Home woodworkers, schools and model makers need to drill small holes where there is no mains socket, or where a power drill is too fast and heavy. They want a hand drill: one hand pushes on a handle in line with the bit, and the other turns a crank. It must hold ordinary round-shank bits without a separate key, and run backwards to free a stuck bit. Users drill wood, plastics and thin sheet metal, a few dozen holes at a time, and keep the tool in a damp, unheated shed.

The chuck wears first, so it must come off by hand. Dealers hold thread gauges and repair taps for one chuck thread, given below.

We sell 30,000 a year through hardware shops, where price decides. We are a hand-tool maker with presses, lathes, gear cutting, wood turning, assembly benches and a paint line. Regular suppliers do forging, casting, plastics, sintering, cold heading, heat treatment, plating, springs and standard parts.

| Need | Target or limit |
|---|---|
| Round shanks held | 1 to 8 mm |
| Bit speed at 60 crank turns a minute | at least 200 rpm |
| Torque at the bit from 30 N on the crank | at least 0.35 N m |
| Hand force on the crank knob, bit jammed, round the crank or towards the drill | 100 N, no lasting bend |
| Push along the drill | 200 N, no lasting bend |
| Push across the middle of the handle, bit held | 100 N, no lasting bend |
| Length without bit, chuck at its longest | at most 340 mm |
| Circle swept by crank and knob | at most 170 mm |
| Mass | at most 0.7 kg |
| Chuck thread | 3/8-24 UNF |
| Factory cost, assembled | at most €8 |

---

**Speed against torque**

At 60 crank turns a minute, 200 rpm asks for a step-up of at least 3.3. A plain brace, with its crank fixed to the bit's axis, gives 60 rpm and is out. Torque pulls the other way. The 170 mm circle leaves a crank radius of about 70 mm once half a knob is taken off.

I choose 4:1 and a radius of 61.5 mm. Then 30 N gives 30 × 0.0615 / 4 = 0.46 N m before friction, so about a quarter may be lost. At 5:1 the same crank gives 0.37 N m and leaves almost nothing for losses.

**A wheel beside the spindle**

The crank has to turn at right angles to the bit. A closed gearbox would keep out dust, but adds a housing and cover to an €8 tool. I use one large bevel wheel, with its teeth on the hidden side, over an open frame.

The wheel has 56 teeth and the pinion 14, at module 1.5. With 12 teeth and the same ratio, only 0.7 mm of metal would remain between tooth root and the 9.5 mm bore at the pinion's small end; 14 teeth leave 2.1 mm. With the bit jammed, 100 N on the knob makes 6.15 N m, or 168 N at 36.5 mm, the middle of the meshing teeth. Tooth bending is about 168 / (9 × 1.3 × 0.3) = 48 MPa, which cast aluminium carries, as A380 yields at about 160 MPa.

So wheel, teeth and crank arm are one aluminium die-casting, with no gear cutting and no joint between arm and teeth. Zinc would add about 30 g in the 3 mm web alone, and more in the rim. Cast teeth need room: backlash is 0.35 mm at the heel before painting.

A second, identical pinion idles under the opposite edge. The hub's 0.05 mm play over 13.5 mm lets the rim rock 0.16 mm, so the idler carries little when new. It is a backstop when wear or a hard sideways push tilts the wheel further. Using the same piece saves a second tool. Both pinions are alloy steel, cross-drilled for a pin; the idler's empty hole serves for oil.

**One frame, one line of bores**

The frame holds spindle, handle and wheel. A folded steel frame would need separate bearings and welded bosses. A zinc die-casting gives two rails, a central barrel and both pinion windows in one piece, and the spindle runs in its reamed, greased bores. It is 135 mm long and 32 mm wide.

The push across the handle governs it. Taken at the handle's middle, 166 mm behind the front window's far end, 100 N makes 16.6 N m. The two rails there, 13 mm deep and about 3 mm thick, have a section modulus of 150 mm³, so they see 110 MPa before corner effects.

**Getting 200 N to the bit without wasting torque**

The handle pushes through a steel insert and a 4 mm cross pin into the frame, then through a hard pad and an 8 mm ball into the spindle's tail. A plain tail face would rub at a mean radius near 3.15 mm: 0.15 × 200 × 3.15 = 94.5 N mm, a fifth of the available torque. The ball touches the pad on the axis and avoids most of that.

The spindle is turned from C45 bar bought quenched and tempered, and is 9.45 mm in diameter and 82.5 mm long. Only its tail is hardened further, so the thread stays tough. A 3 mm spring pin joins it to the pinion.

**A chuck without a key**

Collets that each close by 1 mm would mean seven loose pieces to cover 1 to 8 mm. Jaws in guide slots need angled machining. Instead, three jaws lie free in a 20° cone. Turning the knurled shell screws the chuck back along the spindle, while the spindle's tip holds a pusher and the jaws in place; the cone closes them. The thread is right-handed, so forward drilling tightens it.

An 11 mm stroke opens the jaws by 2 × 11 × tan 20° = 8.0 mm, from 0.6 to 8.6 mm. Three small springs between the jaws spread them. Fully open, each is still compressed 1.4 mm and presses with about 0.4 N. The jaws return only while friction stays below tan 20° = 0.36, so cone, jaw backs and pusher get a dry film of MoS2.

Shell and back piece are turned from free-cutting steel, each with its working surfaces cut in one chucking. The jaws are formed to shape, as their flanks and cone would be slow to machine.

**A handle 36.5 mm thick**

A turned wooden handle needs drilling and lacquer, and moves in a damp shed. Polypropylene does not, but cooling time grows with the square of thickness: a solid 36.5 mm bulb takes tens of times as long as a 3.5 mm wall. I mould a slotted core on the steel insert, then a skin over it. A drawn steel ferrule hoops the neck.

The collar peaks 83 mm behind the wheel's axis, and the knob sweeps to 76 mm, so the hand stays behind the crank.

**Bought parts and corrosion**

The ball, both spring pins and the 0.5 mm shim under the hub are standard. Frame and wheel are painted, and most steel is plated, blackened or greased; the jaws' gripping lands stay bare and can rust. The damp shed therefore stays an open point: a humidity test must show that the chuck still grips and opens, or the jaws must be plated.

**Putting it together**

1. Pad and greased ball enter the frame through the front window.
2. The pinion is held in that window, the spindle passed through, and the pin driven.
3. The ferrule is pushed on the moulded handle and staked. The insert passes through the idler and is pinned.
4. The knob is riveted to the arm on its pin.
5. Shim and wheel go on. The axle is pressed in over a 0.2 mm feeler, which sets the end play, and riveted.
6. Jaws, springs and pusher are closed into the shell by the back piece, and the chuck is screwed on.

**Check against the brief**

| Target | Verdict |
|---|---|
| Shanks 1 to 8 mm | Range met: 0.6 to 8.6 mm. Grip to be tested: only friction turns the jaws, so the torque at which they or the shank slip must be measured |
| 200 rpm | Met: 240 rpm |
| 0.35 N m | To be tested: 0.46 N m before friction |
| 100 N on the knob | To be tested: 48 MPa in the teeth, 75 MPa in the knob pin; for the push towards the drill, the arm's bending at the hub has yet to be worked out |
| 200 N along the drill | To be tested: about 3.2 GPa contact pressure at the pad |
| 100 N across the handle | To be tested: about 390 MPa in the spindle's thread with an 8 mm bit, against a yield of about 490 MPa |
| Length 340 mm | Met: 302 mm shut, 306 mm open |
| Circle 170 mm | Met: 152 mm |
| Mass 0.7 kg | Met: about 0.6 kg |
| 3/8-24 UNF | Met: 11 turns engaged on an 8 mm bit; the chuck unscrews by hand with the crank held |
| Frees a stuck bit in reverse | Missed for now: hard cranking can loosen the chuck |
| €8 | Not costed: suppliers' prices and our own shop times must be added up before release; served by the cast teeth and arm, shared pinion, bushless frame and slotless chuck |

The push across the handle is the weakest case. The frame's rails see 110 MPa before corner effects, against a yield near 220 MPa. With an 8 mm bit rigidly held, the push acts 212 mm behind the chuck's rear face, where the spindle's thread has a section modulus of 54.7 mm³: 100 × 212 / 54.7 = 388 MPa. Normalised C45 yields at 340 MPa or so and might keep a slight bend. The quenched and tempered bar yields in this size at about 490 MPa, a quarter above that stress. Such bar costs more and wears the threading tools faster. Before release, a sample must be bend-tested at 100 N.

Other points stay open. Backlash grows to about 0.5 mm when the wheel lifts by its 0.2 mm end play. The knob is retained by a pin head that overlaps its ledge by only 0.6 mm. The crank's rivet passes 2 mm from the ferrule. The open teeth collect dust, and the unguided jaws depend on clean, lubricated faces. A sample's knob must be pulled, and its gears and chuck worked in sawdust: a knob that comes off needs a wider pin head in a wider hole, and jaws that stick need a wider cone angle. Cranking hard in reverse can loosen the chuck on a stuck bit, so the need to free one by running backwards is missed for now. Before release, the torque that loosens a hand-tightened chuck must be measured against the torque that frees a jammed 8 mm bit; if it is the lower, the chuck must be changed so that it holds in reverse. What has to be worked out is a hold that still lets the chuck open and come off by hand; the model has none yet.

design.py (build123d, millimetres) builds the pieces and their assembly, and ends with product, the parts list, where each made piece names the folder of its shop programs.

FILE: design.py
"""Geared hand drill for bits of 1 to 8 mm. The spindle lies along x; stations are measured from the wheel's axis."""
from math import acos, atan, cos, degrees, hypot, pi, radians, sin, tan

from build123d import *


# Fits
running = 0.05  # off the shaft, in a reamed bore
end_play = 0.2
edge = 0.4  # chamfer on turned and headed edges
boss_bore = 9.5  # for spindle, handle insert and pinions
pin_d, pin_length = 3, 14  # ISO 8752 spring pin through the pinion, as fitted (3.3 to 3.5 across when free)
body_pin_d, body_pin_length = 4, 30  # ISO 8752, through the handle insert from rail to rail
oil_hole_d = 2.5

# Straight bevel gears
module = 1.5
wheel_teeth, pinion_teeth = 56, 14
pressure_angle = 20
shift = 0.3
backlash = 0.35  # at the heel, before the wheel is painted
pinion_float = 0.5  # between a pinion's thrust collar and its window
lip_gap = 1.6  # from the pitch circle to the lip that closes the wheel's teeth
face_width = 10
root_fill = 0.8  # degrees
pinion_hub_d, pinion_length = 13.5, 17
thrust_collar_d, thrust_collar_t = 15, 1  # keeps the teeth off the window's wall
pinion_pin_at = 13.5  # from the pinion's back
ratio = wheel_teeth / pinion_teeth
wheel_pitch_r, pinion_pitch_r = module * wheel_teeth / 2, module * pinion_teeth / 2
cone_distance = hypot(wheel_pitch_r, pinion_pitch_r)
pinion_cone = atan(1 / ratio)

# Frame
frame_front, frame_rear = -71.5, 63.5
frame_width = 32
boss_d, bead_d, bead_width = 15, 16.5, 3
front_corner, rear_corner = -43.5, 47.5  # where the 45 degree gussets leave the rails
gusset_slope = 25  # of the front gussets' faces on the wheel's side
frame_depth, web, rail = 13, 4, 3
axle_boss_d, pin_rib_d = 17, 8
frame_draft = 2
window_in, window_out, window_radius = 24.5, wheel_pitch_r + pinion_float, 2
axle_seat = 8  # either face of the axle's boss
bore_end = 9.5  # of either blind bore
body_pin_x = 16
oil_holes = (-57, -16)  # on the far side, to the front bearing and to the ball
ball_d, spindle_tail = 8, -19  # the ball sits in a 90 degree cone in the spindle's tail
thrust_pad_d, thrust_pad_t, thrust_face_d = 9.2, 4, 7.5  # too thick to turn over in the bore

# Gear wheel and crank; heights are from the spindle's axis
wheel_d, dish_d, rim_width = 91, 78, 4
wheel_back, wheel_parting, wheel_face, rim_top, arm_top, hub_top = 11.5, 13.5, 14.5, 17, 18.5, 22
wheel_draft = 3
hub_d = 17
hub_oil_at, hub_oil_tilt = 19, 10  # the oil hole rises outward, so that the drill's chuck clears the rim
crank_r, arm_width = 61.5, 14
groove_width, groove_end, groove_floor_width, groove_floor_end = 9.5, 35.5, 8, 30.5
groove_depth = 3.5
knob_boss_d, knob_boss_top = 17, 23.5
gate_r, gate_draft = crank_r + 7.5, 1.5  # a flat on that boss, where the gate is cut off
crank_pose = 3
shim_d, shim_t = 16, 0.5  # DIN 988, the hub's thrust washer, always of this thickness
hub_back = axle_seat + shim_t

# Axle and knob
axle_bore, axle_tail_d, axle_mouth_d = 10, 9.5, 10.5
axle_head_d = 15
axle_head_rim, axle_head_h = 1.5, 2.8
knob_d, knob_hole_d = 28.5, 9.4
knob_centre, knob_skirt, knob_stem_d, knob_wall, knob_ribs = 25, 7, 13.5, 3, 6
knob_play, knob_end_play = 0.3, 0.6
knob_pin_d, knob_tail_d, knob_head_d, knob_head_h = 7.5, 7, 9, 2.5
rivet_spread, rivet_h = 1.3, 1.5  # a set tail's width in diameters, and its height
rivet_grip, rivet_cone = 0.04, 0.5  # a tail's interference before it is knurled, and the cone up to the journal

# Handle; lengths are from the end of the core's sleeve, on which the ferrule seats
ferrule_d, ferrule_length, ferrule_t, ferrule_radius = 20, 10, 0.5, 1.5
ferrule_gap = 0.3  # to the frame, so that the cross pin alone places the handle
ferrule_hole, ferrule_grip = 10, 0.04
dimple_r, dimple_depth, dimple_at = 2, 0.7, 5  # stakes the ferrule to the neck
collar_d, collar_at, collar_land = 33.5, 19, 1.5
waist_d, waist_at = 24, 31
bulb_d, handle_length = 36.5, 117.5
handle_pose = -30  # where its parting line lies
seam_width, seam_height = 0.3, 0.1
skin, sleeve_d, core_collar_from, core_web = 3.5, 13, 13, 3
slot_width, collar_slots = 1.7, (17, 22)
slots, slot_fan = 5, 1.8  # along the grip, and the degrees between them
sprue_d = 4.5
gate_well = 1  # the skin ends so far behind the core's sleeve, which keeps its gate off the ferrule
insert_tip, insert_depth, insert_knurl = 10.5, 38, 32
handle_front = frame_rear + ferrule_gap + ferrule_t
insert_end = handle_front + insert_depth

# Chuck, drawn shut
spindle_d, spindle_pitch = 9.525, 25.4 / 24  # 3/8-24 UNF
thread_end = -75
jaw_tip, shell_nose, shell_rear, chuck_rear = -120.5, -113.5, -83, -78.5
shell_d, nose_d, nose_length, nose_radius = 27, 16.5, 14, 0.8
knurl_teeth, knurl_rows, knurl_depth = 60, 22, 0.3  # diamond knurl, pitch 1
back_d = 25
cone_angle, jaw_tip_d = 20, 5
jaw_length, jaw_heel_d, jaw_stroke, shut_d = 16, 14, 11, 0.6
jaw_play = 0.03
jaw_pose = 50
shell_thread, shell_pitch, shell_thread_length, chamber_d = 22, 1, 9, 22.6  # M22 x 1
relief_d, relief_width = 20.5, 2
spanner_d, spanner_depth, spanner_span = 3, 3, 17
pusher_d, pusher_t, stub_d, stub_length = 15, 3, 5, 4
nest_d, nest_depth = 15.4, 1.5  # keeps the pusher centred while the chuck is off its spindle
socket_d, socket_depth, socket_mouth = 5.2, 5, 6.2
pocket_d, pocket_depth, pocket_r, pocket_at = 3, 2.6, 3.9, 3.8  # the springs stay outside the jaws' opening
spring_d, spring_wire, spring_coils, spring_free = 2.8, 0.28, 13, 13.5

cone_slope = tan(radians(cone_angle))
jaw_heel = jaw_tip + jaw_length
spindle_tip = jaw_heel + pusher_t
point_slope = tan(radians(31))  # of the floor that a 118 degree drill leaves
thrust_floor = (boss_bore - thrust_face_d) / 2 * point_slope - bore_end
ball_x = thrust_floor - thrust_pad_t - ball_d / 2
ball_seat_d = ball_d / sin(radians(45)) - 2 * (ball_x - spindle_tail)
spindle_length = spindle_tail - spindle_tip
spindle_pin_at = spindle_tail + wheel_pitch_r - pinion_pin_at
shell_length = shell_rear - shell_nose
mouth_d = jaw_tip_d + 2 * (shell_nose - jaw_tip) * cone_slope
cone_start = shell_length - (chamber_d - mouth_d) / 2 / cone_slope
back_flange = chuck_rear - shell_rear
nest_floor = chuck_rear - spindle_tip - jaw_stroke
back_length = nest_floor + nest_depth
axle_journal = hub_top + end_play - axle_seat
knob_journal = knob_centre + knob_end_play
axis_z = crank_r + knob_d / 2
STANDING = (Align.CENTER, Align.CENTER, Align.MIN)
HANGING = (Align.CENTER, Align.CENTER, Align.MAX)
BOTH_SIDES = (Plane.XY, Plane.XY.rotated((180, 0, 0)))


def drill_point(d):
    """Height of a 118 degree drill's point."""
    return d / 2 * point_slope


def drilled(d, depth):
    """The room that a drill leaves, down from z = 0."""
    with BuildPart() as hole:
        with BuildSketch(Plane.XZ):
            Polygon((0, 0), (0, -depth - drill_point(d)), (d / 2, -depth), (d / 2, 0), align=None)
        revolve(axis=Axis.Z)
    return hole.part


def flank(teeth, cone, tooth_shift):
    """Root, middle and tip of an involute flank on the back cone: (height over the pitch cone, half the tooth's thickness)."""
    r, alpha = module * teeth / 2 / cos(cone), radians(pressure_angle)
    half = module * (pi / 4 + tooth_shift * tan(alpha)) - backlash / 4
    points = []
    for height in (module * (tooth_shift - 1.25), module * tooth_shift / 2, module * (tooth_shift + 1)):
        roll = acos(min(r * cos(alpha) / (r + height), 1))
        points.append((height, (r + height) * (half / r + tan(alpha) - alpha - tan(roll) + roll)))
    return points


def frame_casting():
    """Two rails and a barrel, with a window for each pinion; z points to the wheel."""
    half, gusset = frame_width / 2, frame_width / 2 - boss_d / 4
    with BuildPart() as pocket:
        with BuildSketch(Plane.XY.offset(frame_depth / 2)):
            RectangleRounded(window_in - 1.5 * rail, frame_width - 2 * rail, 1.5)
        extrude(amount=-(frame_depth - rail) / 2, taper=frame_draft)
        fillet(pocket.edges().group_by(Axis.Z)[0], 0.8)
    with BuildPart() as frame:
        with BuildSketch() as outline:
            Polygon((front_corner - gusset, half - gusset), (front_corner - gusset, 0), (rear_corner + gusset, 0),
                    (rear_corner + gusset, half - gusset), (rear_corner, half), (front_corner, half), align=None)
            mirror(about=Plane.XZ)
            fillet(outline.vertices().filter_by(lambda v: abs(v.Y) > half - 1), 3)
        extrude(amount=frame_depth / 2, both=True, taper=frame_draft)
        with Locations(Pos(front_corner, 0, frame_depth / 2) * Rot(0, -gusset_slope, 0)):  # the rails run into the front boss without a step
            Box(frame_width, frame_width, frame_depth, align=(Align.MAX, Align.CENTER, Align.MIN), mode=Mode.SUBTRACT)
        for side in BOTH_SIDES:
            with BuildSketch(side.offset(frame_depth / 2)):  # thins the rear gussets
                with Locations((rear_corner + half, 0)):
                    Rectangle(frame_width, 2 * frame_width)
            extrude(amount=-(frame_depth - web) / 2, taper=frame_draft, mode=Mode.SUBTRACT)
            with Locations(side), GridLocations(window_in - rail / 2, 0, 2, 1):
                add(pocket.part, mode=Mode.SUBTRACT)
        with BuildSketch():
            with Locations((frame_front + bead_width / 2, 0)):
                Rectangle(frame_rear - frame_front - bead_width, boss_d, align=(Align.MIN, Align.CENTER))
            with Locations((frame_front + bead_width / 2, 0), (frame_rear - bead_width / 2, 0)):
                RectangleRounded(bead_width, bead_d, 1.4)
            split(bisect_by=Plane.XZ)
        revolve(axis=Axis.X)
        with BuildSketch():
            Circle(axle_boss_d / 2)
        extrude(amount=axle_seat, both=True, taper=frame_draft)
        with Locations(Plane.XZ * Pos(body_pin_x, 0)):  # holds the body pin
            Cylinder(pin_rib_d / 2, frame_width - rail)
        with BuildSketch():  # pinion windows
            with GridLocations(window_in + window_out, 0, 2, 1):
                RectangleRounded(window_out - window_in, frame_width - 2 * rail, window_radius)
        extrude(amount=boss_d, both=True, taper=-frame_draft, mode=Mode.SUBTRACT)
    return frame.part


def make_frame():
    with BuildPart() as frame:
        add(frame_casting())
        with Locations(Plane.YZ.offset(frame_front).reverse()):
            add(drilled(boss_bore, -frame_front - bore_end), mode=Mode.SUBTRACT)
        with Locations(Plane.YZ.offset(frame_rear)):
            add(drilled(boss_bore, frame_rear - bore_end), mode=Mode.SUBTRACT)
        with Locations((0, 0, axle_seat)):
            CounterSinkHole(axle_tail_d / 2, axle_mouth_d / 2, counter_sink_angle=90)
        with Locations(Plane.XZ * Pos(body_pin_x, 0)):
            Hole(body_pin_d / 2)
        with Locations([(x, 0) for x in oil_holes]):
            Cylinder(oil_hole_d / 2, boss_d, align=HANGING, mode=Mode.SUBTRACT)
    return frame.part


def tooth_gap():
    """One gap of the wheel's teeth, along x. It tapers to the apex and ends inside the outer lip."""
    (root, root_half), (mid, mid_half), (tip, tip_half) = flank(wheel_teeth, pi / 2 - pinion_cone, -shift)
    step = pi * module / 2
    ray = Vector(cos(pinion_cone), 0, sin(pinion_cone))
    over = tip + 0.3
    over_half = tip_half + (tip_half - mid_half) * (over - tip) / (tip - mid)
    with BuildPart() as gap:
        for distance in (cone_distance - face_width - 2, cone_distance + lip_gap):
            k = distance / cone_distance
            with BuildSketch(Plane(ray * distance, x_dir=(0, -1, 0), z_dir=ray)):
                Polygon((k * (root_half - step), k * root), (k * (step - root_half), k * root),
                        (k * (step - over_half), k * over), (k * (over_half - step), k * over), align=None)
        loft(ruled=True)
    return gap.part


def wheel_casting():
    """Dished wheel with the crank arm on its face and the teeth on its back."""
    r, lean = wheel_d / 2, tan(radians(wheel_draft))
    tip_slope = tan(pinion_cone - atan(module * (1 - shift) / cone_distance))
    toe, lip = wheel_pitch_r - face_width, wheel_pitch_r + lip_gap + 0.4
    with BuildPart() as groove:
        for z, width, end in ((arm_top, groove_width, groove_end), (arm_top - groove_depth, groove_floor_width, groove_floor_end)):
            with BuildSketch(Plane.XY.offset(z)):
                SlotCenterPoint((0, (width / 2 - end) / 2), (0, 0), width)
        loft(ruled=True)
        fillet(groove.edges().group_by(Axis.Z)[0], 2)
    with BuildPart() as arm:
        with BuildSketch(Plane.XY.offset(wheel_parting)):
            SlotCenterPoint((0, -crank_r / 2), (0, 0), arm_width + 0.5)
        extrude(amount=arm_top - wheel_parting, taper=wheel_draft)
        fillet(arm.edges().group_by(Axis.Z)[-1], 0.6)
        add(groove.part, mode=Mode.SUBTRACT)
        with BuildSketch(Plane.XY.offset(wheel_parting)):  # seats the knob pin
            with Locations((0, -crank_r)):
                Circle(knob_boss_d / 2)
        extrude(amount=knob_boss_top - wheel_parting, taper=wheel_draft)
        fillet(arm.edges().sort_by(Axis.Z)[-1], 0.6)
        split(bisect_by=Plane(Pos(0, -gate_r, wheel_parting) * Rot(-90 - gate_draft, 0, 0)))
    with BuildPart() as wheel:
        with BuildSketch(Plane.XZ) as section:
            Polygon((0, hub_back), (hub_d / 2 - 0.3, hub_back), (hub_d / 2, wheel_back), (toe - 1.5, wheel_back), (toe, toe * tip_slope),
                    (lip, lip * tip_slope), (r - (wheel_parting - lip * tip_slope) * lean, lip * tip_slope), (r, wheel_parting),
                    (r - (rim_top - wheel_parting) * lean, rim_top), (r - rim_width - 1, rim_top), (dish_d / 2, wheel_face),
                    (hub_d / 2 + 0.3, wheel_face), (hub_d / 2, hub_top), (0, hub_top), align=None)
            for height, radius in ((rim_top, 2.4), (wheel_face, 1.5), (wheel_back, 1.5), (hub_top, 0.6)):
                fillet(section.vertices().filter_by(lambda v: v.X > 1 and abs(v.Y - height) < 0.01), radius)
        revolve(axis=Axis.Z)
        add(arm.part)
        fillet(wheel.edges(Select.NEW), 0.8)
        with PolarLocations(0, wheel_teeth):
            add(tooth_gap(), mode=Mode.SUBTRACT)
    return wheel.part


def make_gear_wheel():
    with BuildPart() as wheel:
        add(wheel_casting())
        Hole(axle_bore / 2)
        with Locations((0, -crank_r)):
            Hole(knob_tail_d / 2)
        with Locations(Pos(0, hub_d / 2, hub_oil_at) * Rot(hub_oil_tilt - 90, 0, 0)):  # opposite the arm
            Cylinder(oil_hole_d / 2, axle_bore, mode=Mode.SUBTRACT)
    return wheel.part


def pinion_blank():
    """The thrust collar from z = 0, the teeth, which taper to the apex, then the hub."""
    corners = []
    for height, half in flank(pinion_teeth, pinion_cone, shift):
        r = wheel_pitch_r * tan(pinion_cone + atan(height / cone_distance))
        corners.append((r, degrees(half / (pinion_pitch_r + height * cos(pinion_cone)))))
    corners[0] = corners[0][0], corners[0][1] + root_fill  # the root is filled out, for draft
    step = 360 / pinion_teeth
    with BuildSketch() as outline:
        with BuildLine():
            for k in range(pinion_teeth):
                rising, falling = ([Vector(r, 0).rotate(Axis.Z, k * step + side * a) for r, a in corners] for side in (-1, 1))
                ThreePointArc(*rising)
                Line(rising[2], falling[2])
                ThreePointArc(*falling)
                Line(falling[0], rising[0].rotate(Axis.Z, step))
        make_face()
    with BuildPart() as pinion:
        loft([Pos(0, 0, z) * scale(outline.sketch, 1 - z / wheel_pitch_r, about=(0, 0, 0), mode=Mode.PRIVATE).face()
              for z in (thrust_collar_t, face_width)], ruled=True)
        Cylinder(thrust_collar_d / 2, thrust_collar_t, align=STANDING)
        with BuildSketch(Plane.XY.offset(face_width)):
            Circle(pinion_hub_d / 2)
        extrude(amount=pinion_length - face_width, taper=1)
    return pinion.part


def make_pinion():  # the idler is the same piece, and is oiled through its empty cross hole
    with BuildPart() as pinion:
        add(pinion_blank())
        Hole(boss_bore / 2)
        with Locations(Plane.YZ * Pos(0, pinion_pin_at)):
            Hole(pin_d / 2)
    return pinion.part


def make_spindle():
    """From the tail, which bears on the ball, to the threaded tip."""
    with BuildPart() as spindle:
        Cylinder((boss_bore - running) / 2, spindle_length, align=STANDING)
        with Locations((0, 0, spindle_length)):
            Cylinder(spindle_d / 2, thread_end - spindle_tip, align=HANGING)
        chamfer(spindle.edges().sort_by(Axis.Z)[0], edge)
        chamfer(spindle.edges().sort_by(Axis.Z)[-1], 2 * edge)
        Cone(ball_seat_d / 2, 0, ball_seat_d / 2, align=STANDING, mode=Mode.SUBTRACT)
        with Locations((0, 0, spindle_length)):
            add(drilled(socket_d, socket_depth), mode=Mode.SUBTRACT)
            CounterSinkHole(socket_d / 4, socket_mouth / 2, socket_depth, 90)
        with Locations(Plane.YZ * Pos(0, spindle_pin_at)):
            Hole(pin_d / 2)
    return spindle.part


def rivet_shank(journal_d, journal, hole_d, grip):
    """A journal above z = 0; below it a straight-knurled tail, pressed into its hole and riveted over."""
    r = (hole_d + rivet_grip) / 2
    with BuildPart() as shank:
        with BuildSketch(Plane.XZ) as section:
            Polygon((0, -grip - rivet_h), (rivet_spread * r, -grip - rivet_h), (rivet_spread * r, -grip), (r, -grip), (r, 0),
                    (journal_d / 2, rivet_cone), (journal_d / 2, journal), (0, journal), align=None)
            fillet(section.vertices().group_by(Axis.Y)[0].sort_by(Axis.X)[-1], rivet_h - 0.5)
        revolve(axis=Axis.Z)
    return shank.part


def make_axle():
    """Rivet with a domed head; the frame's face is at z = 0."""
    r = axle_head_d / 2
    with BuildPart() as axle:
        with BuildSketch(Plane.XZ.shift_origin((0, 0, axle_journal))) as head:
            with BuildLine():
                Polyline((0, axle_head_h), (0, 0), (r, 0), (r, axle_head_rim))
                TangentArc((0, axle_head_h), (r, axle_head_rim), tangent=(1, 0))
            make_face()
            fillet(head.vertices().group_by(Axis.X)[-1].sort_by(Axis.Y)[-1], 0.8)
        revolve(axis=Axis.Z)
        add(rivet_shank(axle_bore - running, axle_journal, axle_tail_d, 2 * axle_seat))
    return axle.part


def make_knob_pin():
    """Rivet with a flat head; the crank's boss ends at z = 0."""
    with BuildPart() as pin:
        add(rivet_shank(knob_pin_d, knob_journal, knob_tail_d, knob_boss_top - wheel_parting))
        with Locations((0, 0, knob_journal)):
            Cylinder(knob_head_d / 2, knob_head_h, align=STANDING)
        chamfer(pin.edges().sort_by(Axis.Z)[-1], edge)
    return pin.part


def make_knob():
    """A ball on a stem, cored and ribbed from beneath; z = 0 is the ball's centre."""
    inner = knob_d / 2 - knob_wall
    with BuildPart() as room:
        Sphere(inner, arc_size1=0, align=(Align.CENTER, Align.CENTER, Align.MIN))
        Cone(inner + 0.15, inner, knob_skirt, align=HANGING)
        with BuildSketch(Plane.XY.offset(-knob_skirt)):
            with PolarLocations(knob_stem_d / 2 + 2, knob_ribs):
                Rectangle(knob_stem_d / 2 + 1, 1.4)
        extrude(amount=knob_d, taper=-0.5, mode=Mode.SUBTRACT)
    with BuildPart() as knob:
        Sphere(knob_d / 2)
        split(bisect_by=Plane.XY.offset(-knob_skirt))
        add(room.part, mode=Mode.SUBTRACT)
        with BuildSketch(Plane.XY.offset(-knob_centre)):
            Circle(knob_stem_d / 2)
        extrude(amount=knob_centre + inner - 1, taper=-1)
        with BuildSketch():
            Circle(knob_hole_d / 2)
        extrude(amount=knob_d, taper=-0.7, mode=Mode.SUBTRACT)
        with BuildSketch():
            Circle((knob_pin_d + knob_play) / 2)
        extrude(amount=-knob_centre, taper=-0.5, mode=Mode.SUBTRACT)
        fillet(knob.edges().sort_by(Axis.Z)[-1], 0.6)
    return knob.part


def make_handle_insert():
    """From the tip: the journal for frame and idler, then the knurled shank."""
    with BuildPart() as insert:
        Cylinder((boss_bore - running) / 2, handle_front - insert_tip, align=STANDING)
        with Locations((0, 0, handle_front - insert_tip)):
            Cylinder(boss_bore / 2, insert_depth, align=STANDING)
        chamfer(insert.edges().sort_by(Axis.Z)[0], edge)
        with Locations(Plane.YZ * Pos(0, body_pin_x - insert_tip)):
            Hole(body_pin_d / 2)
    return insert.part


def handle_outside():
    """Neck, collar, waist and bulb along x."""
    neck_r, bulb_r = ferrule_d / 2 - ferrule_t + ferrule_grip, bulb_d / 2
    shoulder = (ferrule_length - ferrule_t, ferrule_d / 2 + 0.3)
    collar, crest = (collar_at, collar_d / 2), (collar_at + collar_land, collar_d / 2)
    lean = atan((bulb_d - waist_d) / 2 / (handle_length - bulb_r - waist_at))
    bulb = (handle_length - bulb_r - bulb_r * sin(lean), bulb_r * cos(lean))
    with BuildPart() as handle:
        with BuildSketch():
            with BuildLine():
                Polyline((handle_length, 0), (gate_well, 0), (gate_well, neck_r - edge), (gate_well + edge, neck_r), (shoulder[0], neck_r), shoulder)
                TangentArc(collar, shoulder, tangent=(-1, 0))
                Line(collar, crest)
                taper = Line((waist_at, waist_d / 2), bulb)
                TangentArc(taper @ 0, crest, tangent=-(taper % 0))
                RadiusArc(bulb, (handle_length, 0), bulb_r)
            make_face()
        revolve(axis=Axis.X)
        with BuildSketch():  # the seam along the grip
            Polygon((waist_at, 0), (bulb[0], 0), (bulb[0], bulb[1] + seam_height), (waist_at, waist_d / 2 + seam_height), align=None)
            mirror(about=Plane.XZ)
        extrude(amount=seam_width / 2, both=True)
        with Locations((dimple_at - ferrule_t, 0, ferrule_d / 2 + dimple_r - dimple_depth)):
            Sphere(dimple_r + ferrule_t, rotation=(90, 0, 0), mode=Mode.SUBTRACT)
    return handle.part


def make_handle_core():  # a ribbed first shot, as the handle is too thick to mould in one
    """Its sprue runs out through the handle's end, and holds it central in the second mould."""
    waist_r, bulb_r = waist_d / 2 - skin, bulb_d / 2 - skin
    bulb, end = (handle_length - bulb_d / 2, bulb_r), (handle_length - skin, 0)
    apex = waist_at - waist_r * (bulb[0] - waist_at) / (bulb_r - waist_r)
    with BuildPart() as core:
        with BuildSketch():
            with BuildLine():
                Polyline(end, (core_collar_from, 0), (core_collar_from + 1, ferrule_d / 2), (collar_at, collar_d / 2 - skin), (waist_at - 4, waist_r), bulb)
                RadiusArc(bulb, end, bulb_r)
            make_face()
        revolve(axis=Axis.X)
        for side in BOTH_SIDES:
            with BuildSketch(side.offset(core_web / 2)):
                with Locations([(x, 0) for x in collar_slots]):
                    Rectangle(slot_width, bulb_d)
                with Locations((apex, 0)), PolarLocations(insert_depth + skin - apex, slots, -slot_fan * (slots - 1) / 2, slot_fan * slots):
                    Rectangle(handle_length, slot_width, align=(Align.MIN, Align.CENTER))
            extrude(amount=bulb_r, taper=-0.5, mode=Mode.SUBTRACT)
        with Locations(Plane.YZ):
            Cylinder(sleeve_d / 2, insert_depth + 1, align=STANDING)
            Cylinder(boss_bore / 2, insert_depth, align=STANDING, mode=Mode.SUBTRACT)
        with Locations(Plane.YZ.offset(handle_length)):
            Cylinder(sprue_d / 2, 2 * skin, align=HANGING)
    return core.part


def make_handle():
    with BuildPart() as handle:
        add(handle_outside())
        add(make_handle_core(), mode=Mode.SUBTRACT)
        with Locations(Plane.YZ):
            Cylinder(boss_bore / 2, insert_depth, align=STANDING, mode=Mode.SUBTRACT)
    return handle.part

def ferrule_blank():
    with BuildPart() as ferrule:
        Cylinder(ferrule_d / 2, ferrule_length, align=STANDING)
        fillet(ferrule.edges().sort_by(Axis.Z)[0], ferrule_radius)
        offset(amount=-ferrule_t, openings=ferrule.faces().sort_by(Axis.Z)[-1])
        Hole(ferrule_hole / 2)
    return ferrule.part


def make_ferrule():
    punch = Pos(dimple_depth - dimple_r - ferrule_d / 2, 0, dimple_at)
    with BuildPart() as bulge:
        with Locations(punch):
            Sphere(dimple_r + ferrule_t)
        Cylinder((ferrule_d - ferrule_t) / 2, ferrule_length, align=STANDING, mode=Mode.INTERSECT)
    with BuildPart() as ferrule:
        add(ferrule_blank())
        add(bulge.part)
        with Locations(punch):
            Sphere(dimple_r, mode=Mode.SUBTRACT)
    return ferrule.part

def knurl(length):
    """The shell's grip: rows of points, each row half a pitch round from the last."""
    with BuildPart() as grip:
        for row in range(knurl_rows + 1):
            with BuildSketch(Plane.XY.offset(length * row / knurl_rows)):
                Polygon(*(Vector(shell_d / 2 - knurl_depth * ((row + k) % 2), 0).rotate(Axis.Z, 180 * k / knurl_teeth)
                          for k in range(2 * knurl_teeth)), align=None)
        loft(ruled=True)
        Hole(back_d / 2)
    return grip.part


def make_chuck_shell():
    """From the rear face to the nose."""
    grip = shell_length - nose_length - 3 * edge
    with BuildPart() as shell:
        with BuildSketch(Plane.XZ) as section:
            Polygon((shell_thread / 2, 0), (shell_d / 2, 0), (shell_d / 2, shell_length - nose_length), (nose_d / 2, shell_length),
                    (mouth_d / 2, shell_length), (chamber_d / 2, cone_start), (chamber_d / 2, shell_thread_length),
                    (shell_thread / 2, shell_thread_length), align=None)
            chamfer(section.vertices().group_by(Axis.Y)[0].sort_by(Axis.X)[-1], edge)
            fillet(section.vertices().group_by(Axis.Y)[-1].sort_by(Axis.X)[-1], nose_radius)
        revolve(axis=Axis.Z)
        with Locations((0, 0, 2 * edge)):
            add(make_ring(shell_d + 1, back_d + 0.5, grip), mode=Mode.SUBTRACT)
            add(knurl(grip))
    return shell.part


def make_chuck_back():
    with BuildPart() as back:
        with BuildSketch(Plane.XZ) as section:
            Polygon((spindle_d / 2, 0), (back_d / 2, 0), (back_d / 2, back_flange), (relief_d / 2, back_flange),
                    (relief_d / 2, back_flange + relief_width), (shell_thread / 2, back_flange + relief_width),
                    (shell_thread / 2, back_length), (nest_d / 2, back_length), (nest_d / 2, nest_floor), (spindle_d / 2, nest_floor), align=None)
            chamfer(section.vertices().group_by(Axis.Y)[0].sort_by(Axis.X)[-1], edge)
            chamfer(section.vertices().group_by(Axis.Y)[-1].sort_by(Axis.X)[-1], 2 * edge)
        revolve(axis=Axis.Z)
        with Locations(BOTH_SIDES[1]), GridLocations(0, spanner_span, 1, 2):  # spanner holes
            add(drilled(spanner_d, spanner_depth), mode=Mode.SUBTRACT)
    return back.part


def make_pusher():
    with BuildPart() as pusher:
        Cylinder(pusher_d / 2, pusher_t, align=STANDING)
        chamfer(pusher.edges().filter_by(GeomType.CIRCLE), edge)
        Cylinder(stub_d / 2, stub_length, align=HANGING)
        chamfer(pusher.edges().sort_by(Axis.Z)[0], edge)
        fillet(pusher.edges().filter_by(GeomType.CIRCLE).group_by(Axis.Z)[2].sort_by(SortBy.RADIUS)[0], 0.5)
    return pusher.part


def pocket_planes():
    """The mouths of a jaw's two spring pockets, z out of the flank."""
    return [Plane(Vector(pocket_r, 0, pocket_at).rotate(Axis.Z, 60 * side), z_dir=Vector(0, side, 0).rotate(Axis.Z, 60 * side)) for side in (1, -1)]


def jaw_blank():
    """A third of a cone, from the heel at z = 0, with a narrow land that grips the bit."""
    tip_r, heel_r = jaw_tip_d / 2 - jaw_play, jaw_heel_d / 2
    with BuildPart() as jaw:
        with BuildSketch(Plane.XZ.rotated((0, 0, -60))):
            Polygon((0, 0), (heel_r, 0), (heel_r, jaw_length - (heel_r - tip_r) / cone_slope),
                    (tip_r, jaw_length), (0, jaw_length), align=None)
        revolve(axis=Axis.Z, revolution_arc=120)
        split(bisect_by=Plane.YZ.offset(shut_d / 2))
    return jaw.part


def make_jaw():
    with BuildPart() as jaw:
        add(jaw_blank())
        with Locations(*pocket_planes()):
            add(drilled(pocket_d, pocket_depth), mode=Mode.SUBTRACT)
    return jaw.part


def make_ring(outer, bore, height):
    with BuildPart() as ring:
        Cylinder(outer / 2, height, align=STANDING)
        Hole(bore / 2)
    return ring.part


def make_jaw_spring():
    return make_ring(spring_d, spring_d - 2 * spring_wire, 2 * pocket_depth)


def make_thrust_pad():
    """Bevelled on both sides, so that either one seats in the floor of the bore."""
    bevel = (thrust_pad_d - thrust_face_d) / 2 * point_slope
    with BuildPart() as pad:
        with BuildSketch(Plane.XZ):
            Polygon((0, 0), (thrust_face_d / 2, 0), (thrust_pad_d / 2, bevel), (thrust_pad_d / 2, thrust_pad_t - bevel),
                    (thrust_face_d / 2, thrust_pad_t), (0, thrust_pad_t), align=None)
        revolve(axis=Axis.Z)
    return pad.part


def make_spring_pin(d, length):
    with BuildPart() as pin:
        Cylinder(d / 2, length)
        Hole(0.3 * d)
        Box(d, 0.3, length, align=(Align.MIN, Align.CENTER, Align.CENTER), mode=Mode.SUBTRACT)
    return pin.part


def forward(x):
    """On the spindle's axis, z toward the bit."""
    return Pos(x, 0, axis_z) * Rot(0, -90, 0)


def rearward(x):
    """On the spindle's axis, z toward the handle."""
    return Pos(x, 0, axis_z) * Rot(0, 90, 0)


if __name__ == "__main__":
    side = Pos(0, 0, axis_z) * Rot(90, 0, 0)  # z along the wheel's axis
    crank = side * Rot(0, 0, crank_pose)
    knob_seat = crank * Pos(0, -crank_r, knob_boss_top)
    mesh = 90 + crank_pose * ratio
    drive = rearward(-wheel_pitch_r) * Rot(0, 0, mesh)
    pin_place = drive * Pos(0, 0, pinion_pin_at) * Rot(0, 90, 0)
    handle_place = Pos(handle_front, 0, axis_z) * Rot(handle_pose, 0, 0)
    jaw_places = [forward(jaw_heel) * Rot(0, 0, jaw_pose + 120 * k) for k in range(3)]
    spring_places = [place * pocket_planes()[0].location * Pos(0, 0, -pocket_depth) for place in jaw_places]
    pinion, jaw, spring = make_pinion(), make_jaw(), make_jaw_spring()

    assembly = Compound(children=[
        side * make_frame(),  # Frame-1
        forward(thrust_floor) * make_thrust_pad(),  # Thrust pad-1
        forward(ball_x) * Sphere(ball_d / 2),  # Thrust ball-1
        forward(spindle_tail) * Rot(0, 0, -mesh) * make_spindle(),  # Spindle-1
        drive * pinion,  # Pinion-1
        forward(wheel_pitch_r) * Rot(0, 0, mesh) * pinion,  # Pinion-2
        pin_place * make_spring_pin(pin_d, pin_length),  # Spring pin-1
        Pos(body_pin_x, 0, axis_z) * make_spring_pin(body_pin_d, body_pin_length),  # Body pin-1
        rearward(insert_tip) * make_handle_insert(),  # Handle insert-1
        handle_place * make_handle_core(),  # Handle core-1
        handle_place * make_handle(),  # Handle-1
        handle_place * Pos(-ferrule_t, 0) * Rot(0, 90, 0) * make_ferrule(),  # Ferrule-1
        side * Pos(0, 0, axle_seat) * make_ring(shim_d, axle_bore, shim_t),  # Shim-1
        side * Pos(0, 0, axle_seat) * make_axle(),  # Axle-1
        crank * make_gear_wheel(),  # Gear wheel-1
        knob_seat * make_knob_pin(),  # Knob pin-1
        knob_seat * Pos(0, 0, knob_end_play / 2 + knob_centre) * make_knob(),  # Knob-1
        forward(shell_rear) * make_chuck_shell(),  # Chuck shell-1
        forward(chuck_rear) * make_chuck_back(),  # Chuck back-1
        forward(spindle_tip) * make_pusher(),  # Pusher-1
        *[place * jaw for place in jaw_places],  # Jaw
        *[place * spring for place in spring_places],  # Jaw spring
    ])

    def way(place, *v):
        """A direction of that place, in the product's frame."""
        return (place * Pos(*v)).position - place.position

    def thread(male, d, pitch, start, end):
        return {"male": male, "d": d, "pitch": pitch, "from": [0, 0, start], "to": [0, 0, end]}

    def put(copy, start, travel):
        return {"put": [copy], "from": start, "travel": travel}

    centre, front, rear, near, far = [0, 0, axis_z], [-1, 0, 0], [1, 0, 0], [0, -1, 0], [0, 1, 0]
    chuck_open = 360 * jaw_stroke / spindle_pitch
    chuck_off = 360 * (jaw_stroke + nest_floor) / spindle_pitch
    jaw_run = jaw_stroke / cos(radians(cone_angle))

    product = {
        "name": "Geared hand drill",
        "yearly": 30000,
        "stands": False,
        "pieces": {
            "Frame": {"folder": "frame", "material": "zinc", "finish": "black paint"},
            "Gear wheel": {"folder": "gear_wheel", "material": "aluminium A380", "finish": "#f7cf2e paint"},
            "Pinion": {"folder": "pinion", "material": "alloy steel 42CrMo4", "finish": "blackened steel"},
            "Spindle": {"folder": "spindle", "material": "steel C45+QT", "finish": "steel",
                        "threads": [thread(True, spindle_d, spindle_pitch, spindle_tail - thread_end, spindle_length)]},
            "Thrust pad": {"folder": "thrust_pad", "material": "bearing steel 100Cr6", "finish": "steel"},
            "Axle": {"folder": "axle", "material": "cold-heading steel C10C", "finish": "chrome", "set": True},
            "Knob": {"folder": "knob", "material": "PP", "finish": "#2b2b2e plastic"},
            "Knob pin": {"folder": "knob_pin", "material": "cold-heading steel C10C", "finish": "blackened steel", "set": True},
            "Handle insert": {"folder": "handle_insert", "material": "cold-heading steel C10C", "finish": "blackened steel"},
            "Handle core": {"folder": "handle_core", "material": "PP", "finish": "#2b2b2e plastic"},
            "Handle": {"folder": "handle", "material": "PP", "finish": "#2b2b2e plastic"},
            "Ferrule": {"folder": "ferrule", "material": "steel DC01", "finish": "nickel", "set": True},
            "Chuck shell": {"folder": "chuck_shell", "material": "free-cutting steel 11SMnPb30", "finish": "zinc steel",
                            "threads": [thread(False, shell_thread, shell_pitch, 0, shell_thread_length)]},
            "Chuck back": {"folder": "chuck_back", "material": "free-cutting steel 11SMnPb30", "finish": "zinc steel",
                           "threads": [thread(True, shell_thread, shell_pitch, back_flange + relief_width, back_length),
                                       thread(False, spindle_d, spindle_pitch, 0, nest_floor)]},
            "Pusher": {"folder": "pusher", "material": "cold-heading steel C10C", "finish": "blackened steel"},
            "Jaw": {"folder": "jaw", "material": "alloy steel 42CrMo4", "finish": "steel"},
            "Jaw spring": {"folder": "jaw_spring", "material": "spring steel", "finish": "steel"},
            "Thrust ball": {"bought": f"BALL {ball_d}"},
            "Spring pin": {"bought": f"spring pin ISO 8752 {pin_d}x{pin_length}", "material": "spring steel", "finish": "blackened steel"},
            "Body pin": {"bought": f"spring pin ISO 8752 {body_pin_d}x{body_pin_length}", "material": "spring steel", "finish": "blackened steel"},
            "Shim": {"bought": "shim ring DIN 988 10x16x0.5", "material": "steel DC01", "finish": "steel"},
        },
        "bodies": {
            "frame": ["Frame-1"],
            "wheel": ["Gear wheel-1", "Knob pin-1"],
            "knob": ["Knob-1"],
            "spindle": ["Spindle-1", "Pinion-1", "Spring pin-1"],
            "idler": ["Pinion-2"],
            "chuck": ["Chuck shell-1", "Chuck back-1"],  # screwed together to 8 N m by the spanner holes
            "pusher": ["Pusher-1"],
            **{f"jaw {k}": [f"Jaw-{k}"] for k in (1, 2, 3)},
        },
        "joins": [
            ["Spring pin-1", "Pinion-1", "press"], ["Spring pin-1", "Spindle-1", "press"],
            ["Body pin-1", "Frame-1", "press"], ["Body pin-1", "Handle insert-1", "press"],
            ["Handle core-1", "Handle insert-1", "overmould"], ["Handle-1", "Handle core-1", "overmould"],
            ["Ferrule-1", "Handle-1", "stake"],
            ["Axle-1", "Frame-1", "press"], ["Knob pin-1", "Gear wheel-1", "press"],
            ["Axle-1", "Frame-1", "stake"], ["Knob pin-1", "Gear wheel-1", "stake"],
        ],
        "joints": [
            {"name": "crank", "type": "hinge", "on": "frame", "moves": "wheel", "at": centre, "axis": far, "holds_by": "hand"},
            {"name": "knob", "type": "hinge", "on": "wheel", "moves": "knob", "at": knob_seat.position, "axis": far},
            {"name": "spindle", "type": "hinge", "on": "frame", "moves": "spindle", "at": centre, "axis": front},
            {"name": "idler", "type": "hinge", "on": "frame", "moves": "idler", "at": centre, "axis": rear},
            {"name": "chuck", "type": "screw", "on": "spindle", "moves": "chuck", "at": forward(chuck_rear).position, "axis": front,
             "pitch": spindle_pitch, "range": [0, chuck_off], "comes_out": True},
            {"name": "pusher", "type": "slide", "on": "chuck", "moves": "pusher", "at": forward(spindle_tip).position, "axis": rear,
             "range": [0, jaw_stroke]},  # it can also spin on its stub
            # The jaws have no slots: the cone and their springs guide them
            *[{"name": f"jaw {k}", "type": "slide", "on": "chuck", "moves": f"jaw {k}", "at": place.position,
               "axis": way(place, cone_slope, 0, -1).normalized(), "range": [0, jaw_run]} for k, place in enumerate(jaw_places, 1)],
        ],
        "stops": [{"joint": "chuck", "at": 0, "between": ["Spindle-1", "Pusher-1"]},  # the pusher stands once the jaws have met
                  {"joint": "pusher", "at": jaw_stroke, "between": ["Pusher-1", "Chuck back-1"]}],
        "couples": [{"follows": "spindle", "drive": "crank", "ratio": ratio, "between": ["Pinion-1", "Gear wheel-1"]},
                    {"follows": "idler", "drive": "crank", "ratio": ratio, "between": ["Pinion-2", "Gear wheel-1"]}],
        "followers": [{"joint": "pusher", "between": ["Pusher-1", "Spindle-1"], "toward": 1},
                      *[{"joint": f"jaw {k}", "between": [f"Jaw-{k}", "Pusher-1"], "toward": 1} for k in (1, 2, 3)]],
        "springs": [{"copy": f"Jaw spring-{k}", "from": [f"jaw {k}", place.position],
                     "to": [f"jaw {k % 3 + 1}", (place * Pos(0, 0, 2 * pocket_depth)).position]} for k, place in enumerate(spring_places, 1)],
        "order": [
            {"put": ["Frame-1"]},
            # Pad and ball go in through the window. Ball, journals, thrust faces and teeth get lithium grease
            {"put": ["Thrust pad-1"], "path": [[-20, 0, 0], [0, 25, 0]]}, {"put": ["Thrust ball-1"], "path": [[-16, 0, 0], [0, 25, 0]]},
            put("Pinion-1", far, 25), put("Spindle-1", front, 62), put("Spring pin-1", way(pin_place, 0, 0, 1), 20),
            # Core and handle are not slid on: each is moulded in place round what is there
            {"group": "handle", "steps": [{"put": ["Handle insert-1"]}, put("Handle core-1", rear, 50), put("Handle-1", rear, 120),
                                          put("Ferrule-1", front, 70)]},
            put("Pinion-2", far, 25), put("@handle", rear, 60), put("Body pin-1", [0, 0, 1], 35),
            {"group": "crank", "steps": [{"put": ["Gear wheel-1"]}, put("Knob-1", near, 10), put("Knob pin-1", near, 56)]},
            # The axle's cone centres the shim. It is pressed down on a feeler of the wheel's end play, and riveted so
            put("Shim-1", near, 10), put("@crank", near, 15), put("Axle-1", near, 38),
            {"group": "chuck", "steps": [  # cone, jaws' backs and pusher get a dry film of MoS2; the gripping lands stay bare
                {"group": "jaws", "steps": [  # two springs are bent aside by hand to enter the last jaw
                    {"put": ["Jaw-1"]}, put("Jaw spring-1", way(spring_places[0], 0, 0, 1), 8),
                    put("Jaw-2", way(spring_places[0], 0, 0, 1), 8), put("Jaw spring-2", way(spring_places[1], 0, 0, 1), 8),
                    put("Jaw spring-3", way(spring_places[2], 0, 0, -1), 8), put("Jaw-3", way(jaw_places[2], 1, 0, 0), 10)]},
                {"put": ["Chuck shell-1"]}, put("@jaws", rear, 40), put("Pusher-1", rear, 25), put("Chuck back-1", rear, 12)]},  # screwed in
            put("@chuck", front, 26),  # comes open, its springs holding the pusher in the nest, and is screwed on
        ],
        "spec": {
            "size": [handle_front + handle_length - jaw_tip, None, None],
            "grams": 600,
            "work": [{"drive": "crank", "by": "hand", "out": "spindle", "travel": 360 * ratio, "newtons": 400},
                     {"drive": "chuck", "by": "hand", "out": "jaw 1", "travel": jaw_run}],
            "loads": [{"on": "Knob-1", "newtons": 100, "way": rear}, {"on": "Knob-1", "newtons": 100, "way": far},
                      {"on": "Handle-1", "newtons": 200, "way": front}, {"on": "Handle-1", "newtons": 100, "way": far},
                      {"joint": "spindle", "newton_metres": 1.5}],
        },
        "show": [{"move": {"chuck": chuck_open}, "seconds": 1.5}, {"move": {"chuck": 0}, "seconds": 1.5},
                 {"move": {"crank": 720}, "seconds": 3.5, "steady": True}],
    }
